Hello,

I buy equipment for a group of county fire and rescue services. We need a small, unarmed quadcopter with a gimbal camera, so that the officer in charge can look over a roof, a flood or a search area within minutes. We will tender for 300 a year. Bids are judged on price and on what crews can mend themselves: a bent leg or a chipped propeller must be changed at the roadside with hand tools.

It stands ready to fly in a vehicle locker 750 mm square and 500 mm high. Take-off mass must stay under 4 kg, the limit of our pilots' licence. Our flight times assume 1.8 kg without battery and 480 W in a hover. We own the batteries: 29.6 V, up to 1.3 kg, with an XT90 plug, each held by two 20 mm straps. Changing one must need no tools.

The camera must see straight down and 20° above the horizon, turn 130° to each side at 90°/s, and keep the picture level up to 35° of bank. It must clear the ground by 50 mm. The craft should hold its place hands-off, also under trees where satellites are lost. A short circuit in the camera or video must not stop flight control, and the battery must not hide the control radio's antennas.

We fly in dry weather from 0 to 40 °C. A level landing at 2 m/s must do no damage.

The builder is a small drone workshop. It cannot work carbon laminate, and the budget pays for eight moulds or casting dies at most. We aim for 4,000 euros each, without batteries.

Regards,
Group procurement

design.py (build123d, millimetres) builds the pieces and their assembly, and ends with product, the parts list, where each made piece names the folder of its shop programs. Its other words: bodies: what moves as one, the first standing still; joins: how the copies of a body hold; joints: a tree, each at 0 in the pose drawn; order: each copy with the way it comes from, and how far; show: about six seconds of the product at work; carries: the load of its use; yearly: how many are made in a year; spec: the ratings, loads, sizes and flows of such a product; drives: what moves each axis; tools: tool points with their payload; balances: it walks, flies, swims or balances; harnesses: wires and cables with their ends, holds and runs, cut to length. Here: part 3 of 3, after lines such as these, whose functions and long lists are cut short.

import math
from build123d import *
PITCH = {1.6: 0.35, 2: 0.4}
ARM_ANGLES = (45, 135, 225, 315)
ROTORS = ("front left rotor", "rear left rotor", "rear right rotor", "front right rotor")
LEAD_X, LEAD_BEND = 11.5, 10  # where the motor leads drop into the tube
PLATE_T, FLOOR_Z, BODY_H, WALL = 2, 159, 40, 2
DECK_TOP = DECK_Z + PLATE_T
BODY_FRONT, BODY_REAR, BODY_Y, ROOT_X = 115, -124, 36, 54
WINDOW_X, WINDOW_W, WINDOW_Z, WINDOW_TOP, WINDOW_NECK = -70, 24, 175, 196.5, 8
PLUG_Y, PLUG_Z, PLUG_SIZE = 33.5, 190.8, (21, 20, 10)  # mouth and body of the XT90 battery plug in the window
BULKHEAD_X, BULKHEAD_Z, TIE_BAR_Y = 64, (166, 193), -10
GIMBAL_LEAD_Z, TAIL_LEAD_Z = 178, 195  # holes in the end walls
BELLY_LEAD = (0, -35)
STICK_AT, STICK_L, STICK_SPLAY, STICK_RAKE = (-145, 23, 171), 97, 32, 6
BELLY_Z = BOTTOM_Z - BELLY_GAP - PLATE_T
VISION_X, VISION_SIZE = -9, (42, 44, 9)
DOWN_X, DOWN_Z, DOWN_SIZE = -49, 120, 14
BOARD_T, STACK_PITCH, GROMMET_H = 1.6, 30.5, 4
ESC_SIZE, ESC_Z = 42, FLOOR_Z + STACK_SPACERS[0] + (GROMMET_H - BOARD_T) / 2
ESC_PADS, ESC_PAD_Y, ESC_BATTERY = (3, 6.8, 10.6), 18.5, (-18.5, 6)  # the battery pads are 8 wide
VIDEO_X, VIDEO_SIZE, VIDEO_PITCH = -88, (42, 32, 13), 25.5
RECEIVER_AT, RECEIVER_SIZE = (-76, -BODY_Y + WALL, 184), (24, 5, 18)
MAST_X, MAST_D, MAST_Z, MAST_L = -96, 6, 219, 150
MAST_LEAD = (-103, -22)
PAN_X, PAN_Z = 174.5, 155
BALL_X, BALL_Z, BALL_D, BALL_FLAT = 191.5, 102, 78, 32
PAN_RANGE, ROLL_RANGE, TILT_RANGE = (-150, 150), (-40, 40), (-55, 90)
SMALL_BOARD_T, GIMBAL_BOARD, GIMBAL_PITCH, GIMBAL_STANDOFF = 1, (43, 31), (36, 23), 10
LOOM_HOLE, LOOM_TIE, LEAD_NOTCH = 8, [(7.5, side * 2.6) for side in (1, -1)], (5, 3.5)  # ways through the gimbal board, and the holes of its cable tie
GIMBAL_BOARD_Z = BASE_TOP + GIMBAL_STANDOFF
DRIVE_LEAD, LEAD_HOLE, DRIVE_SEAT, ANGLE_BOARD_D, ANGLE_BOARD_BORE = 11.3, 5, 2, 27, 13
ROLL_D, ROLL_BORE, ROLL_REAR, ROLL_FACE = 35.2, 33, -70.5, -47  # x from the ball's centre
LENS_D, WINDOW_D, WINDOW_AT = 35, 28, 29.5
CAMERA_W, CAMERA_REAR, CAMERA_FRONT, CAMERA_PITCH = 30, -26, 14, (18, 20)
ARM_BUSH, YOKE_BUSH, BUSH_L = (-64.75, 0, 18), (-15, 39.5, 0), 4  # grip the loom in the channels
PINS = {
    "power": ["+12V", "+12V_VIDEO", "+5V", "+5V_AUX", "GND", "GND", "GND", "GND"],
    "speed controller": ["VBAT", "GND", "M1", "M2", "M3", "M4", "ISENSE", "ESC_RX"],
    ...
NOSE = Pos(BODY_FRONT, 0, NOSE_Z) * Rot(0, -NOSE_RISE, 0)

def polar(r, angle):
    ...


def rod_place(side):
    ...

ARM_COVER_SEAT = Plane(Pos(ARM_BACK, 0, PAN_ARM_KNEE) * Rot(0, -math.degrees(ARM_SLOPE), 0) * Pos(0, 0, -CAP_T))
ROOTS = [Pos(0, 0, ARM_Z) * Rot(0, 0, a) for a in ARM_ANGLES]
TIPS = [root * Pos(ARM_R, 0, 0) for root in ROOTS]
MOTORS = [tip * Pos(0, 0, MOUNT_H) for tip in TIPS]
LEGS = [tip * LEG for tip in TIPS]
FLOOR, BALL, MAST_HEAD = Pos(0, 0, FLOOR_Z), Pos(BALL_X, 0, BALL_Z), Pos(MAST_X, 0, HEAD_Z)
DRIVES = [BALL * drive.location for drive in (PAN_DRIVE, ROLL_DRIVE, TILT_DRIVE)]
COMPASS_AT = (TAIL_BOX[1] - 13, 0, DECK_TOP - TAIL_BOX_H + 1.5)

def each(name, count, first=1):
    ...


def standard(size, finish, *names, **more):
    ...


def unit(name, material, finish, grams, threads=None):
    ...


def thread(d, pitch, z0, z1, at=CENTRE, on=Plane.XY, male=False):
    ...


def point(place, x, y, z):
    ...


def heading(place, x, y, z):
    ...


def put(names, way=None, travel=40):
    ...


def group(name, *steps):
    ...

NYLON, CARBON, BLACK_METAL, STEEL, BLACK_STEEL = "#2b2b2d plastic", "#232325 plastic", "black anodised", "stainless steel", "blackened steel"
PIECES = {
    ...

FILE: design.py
    "Arm bush": unit("split nitrile rubber cable bush 5.6 x 2.6 x 4", "rubber", "black rubber", 0.1),
    "Yoke bush": unit("split nitrile rubber cable bush 4.8 x 1.8 x 4", "rubber", "black rubber", 0.07),
    "Tube bush": unit("nitrile rubber cable bush for a 14 mm bore, 12 inside, 5 long", "rubber", "black rubber", 0.3),
    "Lead liner": unit("nylon insulating bush 6.4 x 5 x 2", "PA6", "black plastic", 0.03),
    "Pan liner": unit("nylon insulating bush 5.6 x 5 x 20.5", "PA6", "black plastic", 0.12),
    "Axle liner": unit("nylon insulating bush 5.6 x 5 x 9.5", "PA6", "black plastic", 0.05),
    "Cup liner": unit("nylon insulating bush 4.4 x 4 x 4", "PA6", "black plastic", 0.02),
    "Lead grommet": unit("rubber grommet for an 8 mm hole, 8 x 6, 2 mm panel", "rubber", "black rubber", 0.3),
    **standard("BEARING 688", "steel", "Tilt bearing inner ring", "Tilt bearing outer ring"),
    **standard("INSERT M3x4", "brass", "Floor insert", "Deck insert", "Side insert", "Nose insert", "Cradle insert"),
    **standard("ISO4762 M2x4", BLACK_STEEL, "Tilt screw", "Down camera screw"),
    **standard("ISO4762 M2x5", BLACK_STEEL, "Video screw", "Vision screw", "Camera screw"),
    **standard("ISO4762 M2x6", BLACK_STEEL, "Stator screw", "Pan screw", "Roll screw", "Lower post screw", "Weight screw"),
    **standard("ISO4762 M2x8", BLACK_STEEL, "Upper post screw", "Shroud screw"),
    **standard("ISO4762 M2x10", BLACK_STEEL, "Shell screw", "Cover screw"),
    **standard("ISO4762 M2x10", STEEL, "Head screw"),
    **standard("ISO4762 M2.5x25", STEEL, "Clamp bolt"),
    **standard("ISO7089 M2.5", STEEL, "Clamp washer"),
    **standard("ISO4762 M3x6", STEEL, "Deck screw"),
    **standard("ISO4762 M3x8", STEEL, "Corner screw", "Motor screw", "Nose screw"),
    **standard("ISO4762 M3x10", STEEL, "Chin screw", "Tail screw"),
    **standard("ISO4762 M3x14", STEEL, "Leg bolt", "Regulator screw", "Mast screw"),
    **standard("ISO4762 M3x16", STEEL, "Front nose bolt"),
    **standard("ISO4762 M3x20", STEEL, "Mast bolt", "Rear nose bolt"),
    **standard("ISO4762 M3x22", STEEL, "Root bolt"),
    **standard("fully threaded socket head screw, 3 mm by 35", STEEL, "Stack screw", material=STEEL, threads=thread(3, 0.5, 0, -35, male=True)),
    **standard("ISO7380 M3x6", STEEL, "Side screw", "Belly screw", "Cradle screw"),
    **standard("TAPPING 2.2x9.5", STEEL, "Bracket screw"),
    **standard("countersunk cross-recess machine screw, 1.6 mm by 5", BLACK_STEEL, "Cap screw", material="steel", threads=thread(1.6, PITCH[1.6], -0.7, -5, male=True)),
    **standard("countersunk thread-forming screw 1.6 x 5", BLACK_STEEL, "Yoke screw", material="steel", threads=thread(1.6, -0.64, -0.7, -5, male=True)),
    **standard("pan head thread-forming screw 1.6 x 5", BLACK_STEEL, "Inertial screw", material="steel", threads=thread(1.6, -0.64, 0, -5, male=True)),
    **standard("ISO4032 M2", STEEL, "Head nut"),
    **standard("ISO10511 M2.5", BLACK_STEEL, "Clamp nut"),
    **standard("ISO4032 M3", STEEL, "Leg nut", "Tail nut"),
    **standard("ISO10511 M3", STEEL, "Root nut", "Stack nut", "Regulator nut", "Mast nut", "Nose nut"),
}

ARMS = (1, 2, 3, 4)
PROPELLERS = ("Clockwise propeller-1", "Anticlockwise propeller-1", "Clockwise propeller-2", "Anticlockwise propeller-2")


def stator_side(k):
    return [f"Gimbal motor base-{k}", f"Gimbal motor stator-{k}", *each("Gimbal motor bearing", 2, 2 * k - 1)]


def rotor_side(k):
    return [f"Gimbal motor rotor-{k}", f"Gimbal motor magnets-{k}", f"Angle magnet-{k}"]


def stator_screws(k):
    return each("Stator screw", 4, 4 * k - 3)


BODIES = {
    "airframe": ["Bottom plate-1"],  # the gimbal's base counts with it, though it floats on its dampers
    **{rotor: [f"Motor bell-{k}", f"Motor magnets-{k}", prop, f"Propeller nut-{k}"] for k, rotor, prop in zip(ARMS, ROTORS, PROPELLERS)},
    "pan arm": ["Pan arm-1", "Pan liner-1", "Cup liner-1", "Arm bush-1", "Arm cover-1", "Pan cap-1", "Roll cap-1", "Angle board-2", "Board insulator-2",
                *rotor_side(1), *stator_side(2), *stator_screws(2), *each("Pan screw", 4), *each("Cap screw", 5)],
    "yoke": ["Yoke-1", "Yoke bush-1", "Yoke cover-1", "Yoke liner-1", "Tilt cap-1", "Tilt axle-1", "Axle liner-1", "Tilt bearing inner ring-1", *rotor_side(2), *rotor_side(3),
             *each("Roll screw", 4), *each("Tilt screw", 4), *each("Yoke screw", 4)],
    "ball": ["Camera carrier-1", "Front shell-1", "Rear shell-1", "Zoom camera-1", "Camera lens-1", "Window-1", "Inertial board-1", "Angle board-3",
             "Board insulator-3", "Heat pad-1", "Counterweight-1", *each("Weight screw", 2),
             "Tilt bearing outer ring-1", *stator_side(3), *stator_screws(3), *each("Inertial screw", 2), *each("Camera screw", 4), *each("Shell screw", 4)],
}

# Machine screws without a lock nut are set with medium threadlocker, which has no join of its own
JOINS = [
    # The inserts are knurled and melted in with a hot tip
    *[[f"Floor insert-{k + 1}", f"Lower root clamp-{k // 3 + 1}", "press"] for k in range(6)],
    *[[f"Deck insert-{k + 1}", f"Upper root clamp-{k // 3 + 1}", "press"] for k in range(6)],
    *[[name, "Bulkhead-1", "press"] for name in each("Side insert", 4)],
    *[[name, "Front wall-1", "press"] for name in each("Nose insert", 4)],
    *[[name, "Rear wall-1", "press"] for name in each("Cradle insert", 2)],
    # The root nuts are pressed into the narrow end of their pockets
    *[[f"Root nut-{k + 1}", f"Lower root clamp-{k // 4 + 1}", "press"] for k in range(8)],
    *[[f"Arm tube-{k}", f"{half} root clamp-{(k + 1) // 2}", "clamp"] for k in ARMS for half in ("Lower", "Upper")],
    *[[f"Arm tube-{k}", f"{half}-{k}", "clamp"] for k in ARMS for half in ("Motor mount", "Leg socket")],
    *[[name, f"Arm tube-{k}", "press"] for k in ARMS for name in each("Tube bush", 2, 2 * k - 1)],
    ["Pan liner-1", "Gimbal motor rotor-1", "press"], ["Axle liner-1", "Tilt axle-1", "press"],
    *[[f"Leg-{k}", f"{end}-{k}", "glue"] for k in ARMS for end in ("Leg ferrule", "Foot")],
    *[[name, f"{plate} damper plate-1", "snap"] for name in each("Damper", 4) for plate in ("Lower", "Upper")],
    ["Lead grommet-1", "Bottom plate-1", "snap"], ["Lead grommet-2", "Deck-1", "snap"],
    # Held by double-sided tape, and peel off
    ["Battery pad-1", "Deck-1", "glue"], ["Receiver-1", "Rear wall-1", "glue"], ["Compass-1", "Tail housing-1", "glue"], ["Tilt cap-1", "Yoke-1", "glue"],
    ["Pan cap-1", "Pan arm-1", "glue"], ["Yoke liner-1", "Yoke-1", "glue"], ["Heat pad-1", "Zoom camera-1", "glue"],
    # Soldered or bonded for good
    *[[name, "Deck-1", "glue"] for name in each("Strap guide", 2)],
    ["Arm bush-1", "Pan arm-1", "glue"], ["Cup liner-1", "Pan arm-1", "glue"], ["Yoke bush-1", "Yoke-1", "glue"],
    ["Capacitor-1", "Speed controller-1", "solder"], ["Capacitor-1", "Bottom plate-1", "glue"],
    ["Mast-1", "Mast socket-1", "glue"], ["Mast-1", "Left head-1", "glue"], ["Mast-1", "Right head-1", "glue"],
    ["Yellow rod-1", "Left head-1", "glue"], ["Blue rod-1", "Right head-1", "glue"],
    ["Window-1", "Front shell-1", "glue"],
    ["Tilt bearing outer ring-1", "Rear shell-1", "glue"],
]

ABOVE, BELOW, AHEAD, BEHIND, LEFT, RIGHT = [0, 0, 1], [0, 0, -1], [1, 0, 0], [-1, 0, 0], [0, 1, 0], [0, -1, 0]


def arm_steps(k):
    leg, first = LEGS[k - 1], 4 * k - 3
    return group(
        f"arm {k}",
        put(f"Motor mount-{k}"), put(each("Clamp nut", 4, first), ABOVE),
        put([f"Motor base-{k}", f"Motor stator-{k}", f"Motor bell-{k}", f"Motor magnets-{k}", *each("Motor bearing", 2, 2 * k - 1)], ABOVE),
        group(f"tube {k}", put(f"Arm tube-{k}"), *[put(name, heading(ROOTS[k - 1], *way)) for name, way in zip(each("Tube bush", 2, 2 * k - 1), (BEHIND, AHEAD))]),
        put(each("Motor screw", 4, first), BELOW), put(f"@tube {k}", BELOW), put(f"Leg socket-{k}", BELOW),
        put(each("Clamp washer", 4, first), BELOW, 70), put(each("Clamp bolt", 4, first), BELOW, 70),
        put(f"Leg ferrule-{k}", heading(leg, *BELOW)), put(f"Leg nut-{k}", heading(leg, *RIGHT)), put(f"Leg bolt-{k}", heading(leg, *LEFT)),
        put(f"Leg-{k}", heading(leg, *BELOW)), put(f"Foot-{k}", heading(leg, *BELOW)))


def drive_steps(k):
    """A gimbal motor, its angle board and its stator screws."""
    back, front = heading(DRIVES[k - 1], *ABOVE), heading(DRIVES[k - 1], *BELOW)
    way = [[60 * v for v in back]] if k < 3 else [[10 * v for v in back], [-40, 0, 0]]  # the tilt board enters by the carrier's open back
    return [put(stator_side(k) + rotor_side(k), front), *[{**put(f"{name}-{k}"), "path": way} for name in ("Board insulator", "Angle board")], put(stator_screws(k), back, 60)]


ORDER = [
    put("Bottom plate-1"), put("Lead grommet-1", ABOVE),
    *[step for k in (1, 2) for step in (
        group(f"lower clamp {k}", put(f"Lower root clamp-{k}"), put(each("Floor insert", 3, 3 * k - 2), BELOW), put(each("Root nut", 4, 4 * k - 3), BELOW)),
        put(f"@lower clamp {k}", ABOVE))],
    put(each("Belly standoff", 6), BELOW),
    *[step for k in ARMS for step in (arm_steps(k), put(f"@arm {k}", ABOVE))],
    *[step for k in (1, 2) for step in (
        group(f"upper clamp {k}", put(f"Upper root clamp-{k}"), put(each("Deck insert", 3, 3 * k - 2), ABOVE)), put(f"@upper clamp {k}", ABOVE))],
    put(each("Root bolt", 8), ABOVE),
    put(each("Stack screw", 4) + each("Regulator screw", 4), BELOW), put(each("Short spacer", 8), ABOVE),
    group("speed controller", put("Speed controller-1"), put(each("Board grommet", 4), ABOVE), put("Capacitor-1", BELOW)), put("@speed controller", ABOVE),
    put("Regulator board-1", ABOVE), put(each("Regulator nut", 4), ABOVE),
    put("Video unit-1", ABOVE), put(each("Video screw", 4), BELOW),
    put(each("Corner standoff", 2, 3), ABOVE), put(each("Corner screw", 2, 5), BELOW),
    group("rear wall", put("Rear wall-1"), put(each("Cradle insert", 2), BELOW), put(each("Antenna socket", 2), AHEAD, 25), put(each("Socket nut", 2), BEHIND),
          put("Receiver-1", ABOVE), put("Battery plug-1", ABOVE)),
    put("@rear wall", ABOVE, 50), put(each("Cradle screw", 2), BELOW),
    put(each("Long spacer", 4), ABOVE),
    group("flight board", put("Flight board-1"), put(each("Board grommet", 4, 5), ABOVE)), put("@flight board", ABOVE), put(each("Stack nut", 4), ABOVE),
    group("bulkhead", put("Bulkhead-1"), put(each("Side insert", 2), LEFT), put(each("Side insert", 2, 3), RIGHT)),
    group("front wall", put("Front wall-1"), put(each("Nose insert", 4), AHEAD), put("@bulkhead", ABOVE, 50), put(each("Side screw", 2), LEFT), put(each("Side screw", 2, 3), RIGHT)),
    put("@front wall", ABOVE, 50), put(each("Corner standoff", 2), ABOVE, 50),
    put("Nose bracket-1", AHEAD), put(each("Nose screw", 4), AHEAD), put(each("Chin screw", 2), BELOW),
    group("ball", put("Camera carrier-1"), *drive_steps(3), put(["Zoom camera-1", "Camera lens-1"], AHEAD, 50), put(each("Camera screw", 4), BELOW),
          put("Inertial board-1", ABOVE), put(each("Inertial screw", 2), ABOVE), put("Heat pad-1", BEHIND), put("Rear shell-1", BEHIND),
          put(["Tilt bearing outer ring-1", "Tilt bearing inner ring-1"], LEFT)),

    group("gimbal", put("Upper damper plate-1"), put("Lead liner-1", ABOVE), *drive_steps(1), put("Pan shroud-1", BELOW), put(each("Shroud screw", 4), BELOW), put(each("Gimbal standoff", 4), ABOVE),
          put(each("Damper", 4), BELOW), put("Lower damper plate-1", BELOW), put(each("Gimbal post", 4), ABOVE), put(each("Lower post screw", 4), BELOW),
          put("Gimbal board-1", ABOVE), put("Pan arm-1", BELOW), put(each("Pan screw", 4), BELOW), put("Pan liner-1", BELOW),
          {**put("Cup liner-1"), "path": [[8, 0, 0], [0, 0, -20]]},
          *drive_steps(2), put("Yoke-1", AHEAD), put(each("Roll screw", 4), AHEAD), put("Arm bush-1", BEHIND, 10), put("Yoke bush-1", LEFT),
          put("Yoke liner-1", AHEAD, 10), put("Pan cap-1", BELOW, 20),
          put("@ball", AHEAD, 70), put(each("Tilt screw", 4), RIGHT), put("Tilt cap-1", RIGHT),
          group("axle", put("Tilt axle-1"), put("Axle liner-1", LEFT)), put("@axle", LEFT),
          put("Counterweight-1", AHEAD), put(each("Weight screw", 2), BELOW), put("Front shell-1", AHEAD), put(each("Shell screw", 4), AHEAD), put("Window-1", AHEAD),
          put("Gimbal cover-1", ABOVE), put(each("Cover screw", 4), ABOVE),
          put("Arm cover-1", BEHIND), put(each("Cap screw", 2, 4), heading(ARM_COVER_SEAT.location, *ABOVE), 10),
          put("Yoke cover-1", LEFT), put(each("Yoke screw", 4), LEFT), put("Roll cap-1", BEHIND), put(each("Cap screw", 3), BEHIND),
          put("Nose plate-1", ABOVE), put(each("Upper post screw", 4), ABOVE)),
    put("@gimbal", heading(NOSE, *AHEAD), 100), put(each("Front nose bolt", 2) + each("Rear nose bolt", 2), heading(NOSE, *ABOVE)), put(each("Nose nut", 4), heading(NOSE, *BELOW)),
    group("left head", put("Left head-1"), put("Yellow rod-1", heading(rod_place(1), *ABOVE))),
    group("right head", put("Right head-1"), put(each("Head nut", 4), RIGHT), put("Blue rod-1", heading(rod_place(-1), *ABOVE))),
    group("deck", put("Deck-1"), put(each("Strap guide", 2), BELOW), put("Lead grommet-2", ABOVE), put("Battery pad-1", ABOVE),
          put("Mast foot-1", ABOVE), put(each("Mast screw", 4), ABOVE), put(each("Mast nut", 4), BELOW),
          put("Mast socket-1", ABOVE), put("Mast bolt-1", LEFT), put("Mast nut-5", RIGHT), put("Mast-1", ABOVE),
          put("@right head", RIGHT), put("Bow tie-1", LEFT), put("@left head", LEFT), put(each("Head screw", 4), LEFT)),
    put("@deck", ABOVE), put(each("Deck screw", 6) + each("Corner screw", 2), ABOVE),
    group("tail", put("Tail housing-1"), put("Tail nut-1", LEFT), put("Tail nut-2", RIGHT), put("Compass-1", ABOVE), put("Tail plate-1", ABOVE), put(each("Tail screw", 2), ABOVE)),
    put("@tail", ABOVE), put(each("Corner screw", 2, 3), ABOVE), put(each("Stick antenna", 2), BEHIND, 20),
    group("belly", put("Belly plate-1"), put("Camera bracket-1", BELOW), put(each("Bracket screw", 2), ABOVE), put("Down camera-1", BELOW),
          put("Down camera screw-1", LEFT), put("Down camera screw-2", RIGHT), put("Vision unit-1", BELOW), put(each("Vision screw", 4), ABOVE)),
    put("@belly", BELOW), put(each("Belly screw", 6), BELOW),
    put(list(PROPELLERS), ABOVE), put(each("Propeller nut", 4), ABOVE),
]

# Pack, 29.6 V, 24 A without end and 90 A for seconds: XT90 to the speed controller, which drives each rotor motor by three leads through its arm.
# The pack and its two straps are no pieces here; pulling its plug is the only isolation. A 2 A fuse guards the regulator, whose four outputs
# each have an electronic fuse that limits at 1 A: together they draw 1.6 A at most from an empty pack, so no fault behind them opens it.
# +12V, 0.6 A, and 1 A with two gimbal motors at their peak: gimbal board, inertial board, the three gimbal motors and the zoom camera.
# +12V_VIDEO, 0.7 A: video unit. +5V, 0.25 A: flight board and receiver. +5V_AUX, 0.75 A: compass, vision unit and its camera.
# Flight, gimbal and inertial boards make their own 3.3 V; the angle boards take it through a 0.25 A fuse.
# The gimbal board drives pan and roll and reads their angle boards. The inertial board in the ball carries the gyro, drives tilt, reads its angle board
# and commands zoom and focus. Only supply, a serial link and the video coax pass the roll and tilt shafts; the video stays in coax up to the video unit.
COLOURS = {"GND": "black", "+12V": "red", "+12V_VIDEO": "red", "+5V": "red", "+5V_AUX": "red", "+3V3_AUX": "orange"}
SIGNAL_COLOURS = ("yellow", "green", "blue", "white", "grey", "violet")
COAX = {"kind": "RG178 coax", "d": 1.8}
MICRO_COAX = {"kind": "75 ohm micro coax", "d": 0.4}
FINE = "AWG32 flex"


def plug(piece, ref, **more):
    return {"board": piece, "ref": ref, **more}


def end(piece, by, at, out, row=None, place=Pos(), **more):
    return {"on": piece, "by": by, "at": point(place, *at), "out": heading(place, *out), **({"row": heading(place, *row)} if row else {}), **more}


def tie(piece, at, along):
    return {"tie": piece, "at": at, "along": along}


def led(place, *points):
    return [point(place, *p) for p in points]


def wire(net, start, finish, size, amps, k=0):
    name = f"{net}>ANGLE" if net.endswith("_ANGLE") else net  # the three angle boards are alike
    return [name, start, finish, f"{size} {COLOURS.get(net, SIGNAL_COLOURS[k % 6])}", amps]


def pin_to_pin(nets, size, amps, signal_amps=0.01, a="a", b="b"):
    return [wire(net, f"{a}.{k}", f"{b}.{k}", size, amps if net in COLOURS else signal_amps, k) for k, net in enumerate(nets, 1) if net not in ("VIDEO", "SCREEN")]


def video_coax(nets, a="a", b="b"):
    """Core and screen end on the last two pins of each plug."""
    core, screen = str(len(nets) - 1), str(len(nets))
    return [{**MICRO_COAX, "from": a, "to": b, "cores": [["VIDEO", core, core, "white", 0.02], ["SCREEN", screen, screen, "black", 0.02]]}]


def lead(name, after, a, b, via, wires, cover=None, cables=(), **holds):
    run = {"via": ["a", *via, "b"], **({"cover": cover} if cover else {})}
    return {"name": name, "after": after, "ends": {"a": a, "b": b}, "holds": holds, "runs": [run], "wires": wires, "cables": list(cables)}


def motor_leads(k):
    sx, sy = (math.copysign(1, v) for v in polar(1, ARM_ANGLES[k - 1]))
    return lead(f"Motor {k}", f"@tube {k}",
                end(f"Motor stator-{k}", "lead", (LEAD_X, 0, 7.5), BELOW, LEFT, MOTORS[k - 1], pitch=2.9),
                end("Speed controller-1", "solder", (sx * ESC_PADS[1], sy * ESC_PAD_Y, ESC_Z + BOARD_T), (sx * 0.6, sy * 0.5, 0.6), AHEAD,
                    pitch=ESC_PADS[1] - ESC_PADS[0], after="@speed controller"),
                [312, *led(TIPS[k - 1], (LEAD_X, 0, 12), (8.6, 0, 2.9), (-2, 0, 0)), *led(ROOTS[k - 1], (150, 0, 0), (42, 0, 0))],
                [[f"M{k}_{phase}", f"a.{n}", f"b.{n}", "AWG16 silicone black", 11] for n, phase in enumerate("UVW", 1)])


def antenna_lead(k, side):
    return {"name": f"Antenna lead {k}", "after": "@rear wall",
            "ends": {"a": end("Video unit-1", "U.FL", (VIDEO_X + 6, side * VIDEO_SIZE[1] / 2, 169), (0, side, 0), exit=BEHIND),
                     "b": end(f"Antenna socket-{k}", "lead", (BODY_REAR + WALL + 7, side * STICK_AT[1], STICK_AT[2]), AHEAD)},
            "runs": [["a", 34, "b"]], "cables": [{**COAX, "from": "a", "to": "b"}]}


def drive_lead(k):
    return end(f"Gimbal motor base-{k}", "lead", (0, DRIVE_LEAD, 0), ABOVE, AHEAD, DRIVES[k - 1], pitch=0.8)


FLIGHT, GIMBAL, INERTIAL = "Flight board-1", "Gimbal board-1", "Inertial board-1"
BOARD_TOP = Pos(PAN_X, 0, GIMBAL_BOARD_Z + SMALL_BOARD_T)
RECEIVER_FACE = RECEIVER_AT[1] + RECEIVER_SIZE[1]

DECK_LOOP = [(-100, -28), (-114, -18), (-114, -2), (-102, 5), (-91, -4), (-96, -16)]  # slack to lift the deck and unplug the mast

MAST_LEADS = {
    "name": "Mast leads", "after": "Bow tie-1",
    "ends": {"a": end("Receiver-1", "U.FL", (-84, RECEIVER_FACE, 177), LEFT, exit=BEHIND, keyed="colour band"),
             "b": end("Receiver-1", "U.FL", (-84, RECEIVER_FACE, 181), LEFT, exit=BEHIND, keyed="colour band"),
             "bow strip": {"by": "strip", "at": point(MAST_HEAD, 7.5, -1.2, -6), "along": ABOVE},
             "rod strip": {"by": "strip", "at": point(MAST_HEAD, 7.5, 1.2, -6), "along": ABOVE},
             "bow": plug("Bow tie-1", "J1", out=[0.9, -0.4, 0]),
             "yellow": end("Yellow rod-1", "solder", (-46.4, 1.6, -2.8), (0.7, 0, 0.7), place=MAST_HEAD),
             "blue": end("Blue rod-1", "solder", (-46.4, -1.6, -2.8), (0.7, 0, 0.7), place=MAST_HEAD)},
    "holds": {"under": {"at": [*MAST_LEAD, 196], "along": ABOVE}, "fork": {"at": point(MAST_HEAD, -35, 1.8, 5.5), "along": BEHIND},
              **{f"tie {k}": tie("Mast-1", [MAST_X + x, y, z], ABOVE) for k, (x, y, z) in enumerate(((1.5, -5, 252), (2.2, -4.7, 322), (5.3, 0, 348)), 1)}},
    "runs": [*[[start, 110, *[[x, y, z] for x, y in DECK_LOOP], "under"] for start, z in (("a", 178), ("b", 181))],
             {"via": ["under", 61, [-103, -22, 206], [-100, -18, 224], "tie 1", 70.5, [-98, -7, 287], "tie 2", 27, "tie 3"], "cover": "sleeve"},
             ["tie 3", 16.3, "bow strip"], ["tie 3", 16.3, "rod strip"],
             ["bow strip", 44, *led(MAST_HEAD, (4, -1, 2.5), (-8, -1.8, 4)), "bow"],
             ["rod strip", 52, *led(MAST_HEAD, (4, 1.2, 3), (-10, 1.8, 5)), "fork", 14.5, "yellow"], ["fork", 15, "blue"]],
    "cables": [{**COAX, "from": start, "to": f"{name} strip", "cores": [[f"{name} core", "1", "1", "white", 0.01], [f"{name} screen", "2", "2", "black", 0.01]]}
               for start, name in (("a", "bow"), ("b", "rod"))],
    "wires": [["bow core", "bow strip.1", "bow.1", "AWG30 PTFE white"], ["bow screen", "bow strip.2", "bow.2", "AWG30 PTFE black"],
              ["rod core", "rod strip.1", "yellow.1", "AWG30 PTFE white"], ["rod screen", "rod strip.2", "blue.1", "AWG30 PTFE black"]],
}

# The loom's crimped wires are passed straight through each shaft and laid into the open channels before their covers go on; then the contacts
# are clicked into their housings, on top of the gimbal board and with the front shell off. Tied on that board, the loose wires twist over 33 mm of the pan axis.
GIMBAL_LOOM = {
    "name": "Gimbal loom", "after": "Yoke bush-1",
    "ends": {"board": plug(GIMBAL, "J2", fitted_in_place=True),
             **{name: plug(GIMBAL, ref, keyed="only one reaches", fitted_in_place=True) for name, ref in (("roll drive", "J5"), ("roll input", "J6"))},
             "roll motor": drive_lead(2), "roll angle": plug("Angle board-2", "J1"), "ball": plug(INERTIAL, "J1", fitted_in_place=True, after="@axle")},
    "holds": {"base": tie(GIMBAL, point(BOARD_TOP, LOOM_TIE[0][0], 0, 1.4), BEHIND),
              "arm": {"by": "Arm bush-1", "at": point(BALL, *ARM_BUSH), "along": BELOW}, "yoke": {"by": "Yoke bush-1", "at": point(BALL, *YOKE_BUSH), "along": AHEAD},
              "carrier": {**tie("Camera carrier-1", point(BALL, 7, 18.3, 14), AHEAD), "after": "@axle"}},
    "runs": [["board", 5.5, "base", 104, *led(BOARD_TOP, (1.2, 0, 0.5), (0, 0, -5)), *led(DRIVES[0], (0, 0, -13)), *led(BALL, (-24, 0, 45.8), (-39, 0, 45.6), (-64.5, 0, 27.5)), "arm",
              100, *led(BALL, (-67.3, 0, 5), (-62, 0, 0), (-48, 0, 0), (-43.3, 6, 0), (-43, 21, 0), (-37, 33.5, 0), (-25, 39, 0)), "yoke",
              55, *led(BALL, (-5, 39.8, 0), (0, 35, 0), (0, 25, 0), (-2, 19.5, 4), (-1.5, 18.3, 11)), "carrier",
              32, *led(BALL, (15, 18, 14.5), (22, 15, 17.5), (23, 9, 21)), "ball"],
             ["roll drive", 10, "base"], ["roll input", 10, "base"],
             ["arm", 27, *led(BALL, (-66, 7, 8)), "roll motor"], ["arm", 24, *led(BALL, (-66.5, -7, 7)), "roll angle"]],
    "wires": [*pin_to_pin(PINS["ball"], FINE, 0.25, a="board", b="ball"), *pin_to_pin(PINS["roll motor"], FINE, 0.5, 0.5, "roll drive", "roll motor"),
              *pin_to_pin(PINS["roll angle"], FINE, 0.02, a="roll input", b="roll angle")],
    "cables": video_coax(PINS["ball"], "board", "ball"),
}

HARNESSES = [
    *[motor_leads(k) for k in ARMS],
    lead("Battery lead", "@rear wall", end("Battery plug-1", "solder", (WINDOW_X, PLUG_Y - PLUG_SIZE[1], PLUG_Z), RIGHT, BEHIND, pitch=11),
         end("Speed controller-1", "solder", (ESC_BATTERY[0], 0, ESC_Z + BOARD_T), (-0.85, 0, 0.5), RIGHT, pitch=2 * ESC_BATTERY[1]),
         [70, [-62, -1, 186], [-45, -2, 178]], [["VBAT", "a.1", "b.1", "AWG10 silicone red", 24], ["GND", "a.2", "b.2", "AWG10 silicone black", 24]]),
    lead("Regulator feed", "@front wall", plug("Regulator board-1", "J1"), end("Speed controller-1", "solder", (19.5, -9, ESC_Z + BOARD_T), (0.9, 0, 0.4), RIGHT, pitch=2.5),
         [52, [45, -10, 172]], [["VBAT", "a.1", "b.1", "AWG24 silicone red", 0.9], ["GND", "a.2", "b.2", "AWG24 silicone black", 0.9]], "twisted"),
    lead("Power lead", "@front wall", plug("Regulator board-1", "J2"), plug(FLIGHT, "J1"), [47, [56, 10, 170], [42, 12, 184]], pin_to_pin(PINS["power"], "AWG26 silicone", 0.75)),
    lead("Throttle lead", "Stack nut-1", plug(FLIGHT, "J2"), end("Speed controller-1", "JST SH 8", (20, 0, ESC_Z + BOARD_T + 1.5), AHEAD, LEFT),
         [38, [37, -1, 182], [36, 0, 172]], pin_to_pin(PINS["speed controller"], "AWG30 silicone", 0.01)),
    lead("Gimbal lead", GIMBAL, plug(FLIGHT, "J3", after="Nose nut-1"), plug(GIMBAL, "J1"),
         [40, "tie", 137, [82, -6, 186], [86, 14, 188], [98, 20, 184], [104, 5, GIMBAL_LEAD_Z], [BODY_FRONT + 4, 0, GIMBAL_LEAD_Z], [135, 0, 172]], pin_to_pin(PINS["gimbal"], "AWG28 silicone", 0.8), "braid",
         video_coax(PINS["gimbal"]), tie={**tie("Bulkhead-1", [BULKHEAD_X + 5, TIE_BAR_Y, FLOOR_Z + 24.8], AHEAD), "after": "Nose nut-1"}),
    lead("Video lead", "Stack nut-1", plug(FLIGHT, "J4"), end("Video unit-1", "JST GH 7", (-78, -12, FLOOR_Z + VIDEO_SIZE[2]), ABOVE, AHEAD),
         [60, [-52, -10, 187], [-72, -12, 185]], pin_to_pin(PINS["video"], "AWG28 silicone", 0.7), "twisted", video_coax(PINS["video"])),
    lead("Receiver lead", "Stack nut-1", plug(FLIGHT, "J6", keyed="only one reaches"), end("Receiver-1", "JST GH 4", (-69, RECEIVER_FACE, 189), LEFT, AHEAD),
         [45, [-48, -16, 189], [-64, -18, 190]], pin_to_pin(PINS["receiver"], "AWG28 silicone", 0.1), "twisted"),
    lead("Compass lead", "Stack nut-1", plug(FLIGHT, "J5", keyed="only one reaches"), end("Compass-1", "JST GH 6", (10, 0, 3), AHEAD, LEFT, Pos(COMPASS_AT), after="@tail"),
         [143, [-46, 3, 193], [-68, -9, 196.5], [-90, -2, 196.5], [BODY_REAR, 0, TAIL_LEAD_Z], "tie", 28], pin_to_pin(PINS["compass"], "AWG28 silicone", 0.06), "braid",
         tie=tie("Tail plate-1", [-158, 5, DECK_TOP - 2], BEHIND)),
    lead("Vision lead", "Stack nut-1", plug(FLIGHT, "J7", keyed="only one reaches"),
         end("Vision unit-1", "JST GH 4", (0, -VISION_SIZE[1] / 2, BELLY_Z - 4), RIGHT, AHEAD, fitted_in_place=True, after="Belly screw-1"),
         [65, [0, -34, 180], [*BELLY_LEAD, FLOOR_Z], [*BELLY_LEAD, BELLY_Z]], pin_to_pin(PINS["vision"], "AWG28 silicone", 0.7), "sleeve"),
    lead("Down camera lead", "Vision screw-1", end("Down camera-1", "lead", (DOWN_X + 2, 0, DOWN_Z + 10), ABOVE, LEFT, pitch=1),
         end("Vision unit-1", "JST SH 3", (VISION_X - VISION_SIZE[0] / 2, 0, BELLY_Z - 4), BEHIND, LEFT), [21], pin_to_pin(["+5V_AUX", "GND", "DOWN_VIDEO"], "AWG30 silicone", 0.1)),
    antenna_lead(1, 1), antenna_lead(2, -1), MAST_LEADS,
    lead("Pan motor lead", "Stator screw-1", plug(GIMBAL, "J3", keyed="only one reaches", after=GIMBAL), drive_lead(1),
         [20, *led(BOARD_TOP, (0.5, 13.6, -1))], pin_to_pin(PINS["pan motor"], FINE, 0.5, 0.5)),
    lead("Pan angle lead", "Stator screw-1", plug(GIMBAL, "J4", keyed="only one reaches", after=GIMBAL), plug("Angle board-1", "J1"),
         [16, *led(BOARD_TOP, (0.5, -13.6, -1))], pin_to_pin(PINS["pan angle"], FINE, 0.02)),
    lead("Tilt motor lead", "Stator screw-9", plug(INERTIAL, "J3", keyed="only one reaches", after="Inertial screw-1"), drive_lead(3),
         [40, *led(BALL, (-22, -14, 18), (-20, -19, 8), (-14, -20, 1))], pin_to_pin(PINS["tilt motor"], FINE, 0.5, 0.5)),
    lead("Tilt angle lead", "Stator screw-9", plug(INERTIAL, "J4", keyed="only one reaches", after="Inertial screw-1"), plug("Angle board-3", "J1"),
         [36, *led(BALL, (22, -14, 18), (20, -18, 8), (13, -19, 1))], pin_to_pin(PINS["tilt angle"], FINE, 0.02)),
    lead("Camera lead", "Inertial screw-1", plug(INERTIAL, "J2"), end("Zoom camera-1", "PicoBlade 6", (CAMERA_REAR, 0, -8), BEHIND, LEFT, BALL),
         [50, *led(BALL, (-24, 11, 19), (-29, 13, 8), (-31, 11, -3), (-33, 5, -7))], pin_to_pin(PINS["camera"], "AWG30 flex", 0.25), None, video_coax(PINS["camera"])),
    GIMBAL_LOOM,
]

ROTOR_SPEED = 13950 * 6  # degrees a second at full throttle


def spin(turns):
    """Neighbouring rotors turn opposite ways."""
    return {rotor: 360 * turns * way for rotor, way in zip(ROTORS, (-1, 1, -1, 1))}


product = {
    "name": "Observation quadcopter with gimbal camera",
    "yearly": 300,
    "pieces": PIECES,
    "bodies": BODIES,
    "joins": JOINS,
    "joints": [
        *[{"name": rotor, "type": "hinge", "on": "airframe", "moves": rotor, "at": list(motor.position), "axis": ABOVE} for rotor, motor in zip(ROTORS, MOTORS)],
        {"name": "pan", "type": "hinge", "on": "airframe", "moves": "pan arm", "at": [PAN_X, 0, PAN_Z], "axis": ABOVE, "range": PAN_RANGE},
        {"name": "roll", "type": "hinge", "on": "pan arm", "moves": "yoke", "at": [BALL_X + ROLL_FACE, 0, BALL_Z], "axis": AHEAD, "range": ROLL_RANGE},
        {"name": "tilt", "type": "hinge", "on": "yoke", "moves": "ball", "at": [BALL_X, 0, BALL_Z], "axis": LEFT, "range": TILT_RANGE},
    ],
    "drives": [
        # 0.015 N m an ampere: 11 A without end, 47 A for seconds at full speed; the four together are limited to 90 A from the pack
        *[{"joint": rotor, "by": [f"Motor stator-{k}", f"Motor bell-{k}"], "rated": 0.16, "peak": 0.7, "speed": ROTOR_SPEED} for k, rotor in zip(ARMS, ROTORS)],
        # 0.06 N m an ampere: 0.5 A without end, 1 A at most
        *[{"joint": axis, "by": [f"Gimbal motor stator-{k}", f"Gimbal motor rotor-{k}"], "rated": 0.03, "peak": 0.06, "speed": 120} for k, axis in enumerate(("pan", "roll", "tilt"), 1)],
    ],
    "tools": [{"on": "Zoom camera-1", "at": [BALL_X + WINDOW_AT, 0, BALL_Z], "payload_kg": 0}],
    "balances": True,
    "harnesses": HARNESSES,
    "order": ORDER,
    "carries": [{"on": ["Battery pad-1"], "newtons": 43}],  # the heaviest pack, 1.3 kg, at full climb
    "show": [
        {"move": {**spin(1), "tilt": 45}, "seconds": 1},
        {"move": {**spin(3), "pan": -100, "tilt": 30, "roll": 25}, "seconds": 1.3, "steady": True},
        {"move": {**spin(6), "pan": 100, "tilt": -20, "roll": -25}, "seconds": 2, "steady": True},
        {"move": {**spin(8), "pan": 0, "tilt": 90, "roll": 0}, "seconds": 1.3, "steady": True},
        {"move": {**spin(9), "tilt": 0}, "seconds": 1},
    ],
    "spec": {"grams": 1800, "size": [None, None, 427], "volts": 29.6, "watts": 480,  # watts in a hover
             "loads": [{"on": "Motor base-1", "newtons": 30, "way": ABOVE, "at": point(MOTORS[0], 0, 0, 0)}]},  # one rotor at the flight controller's cap
}
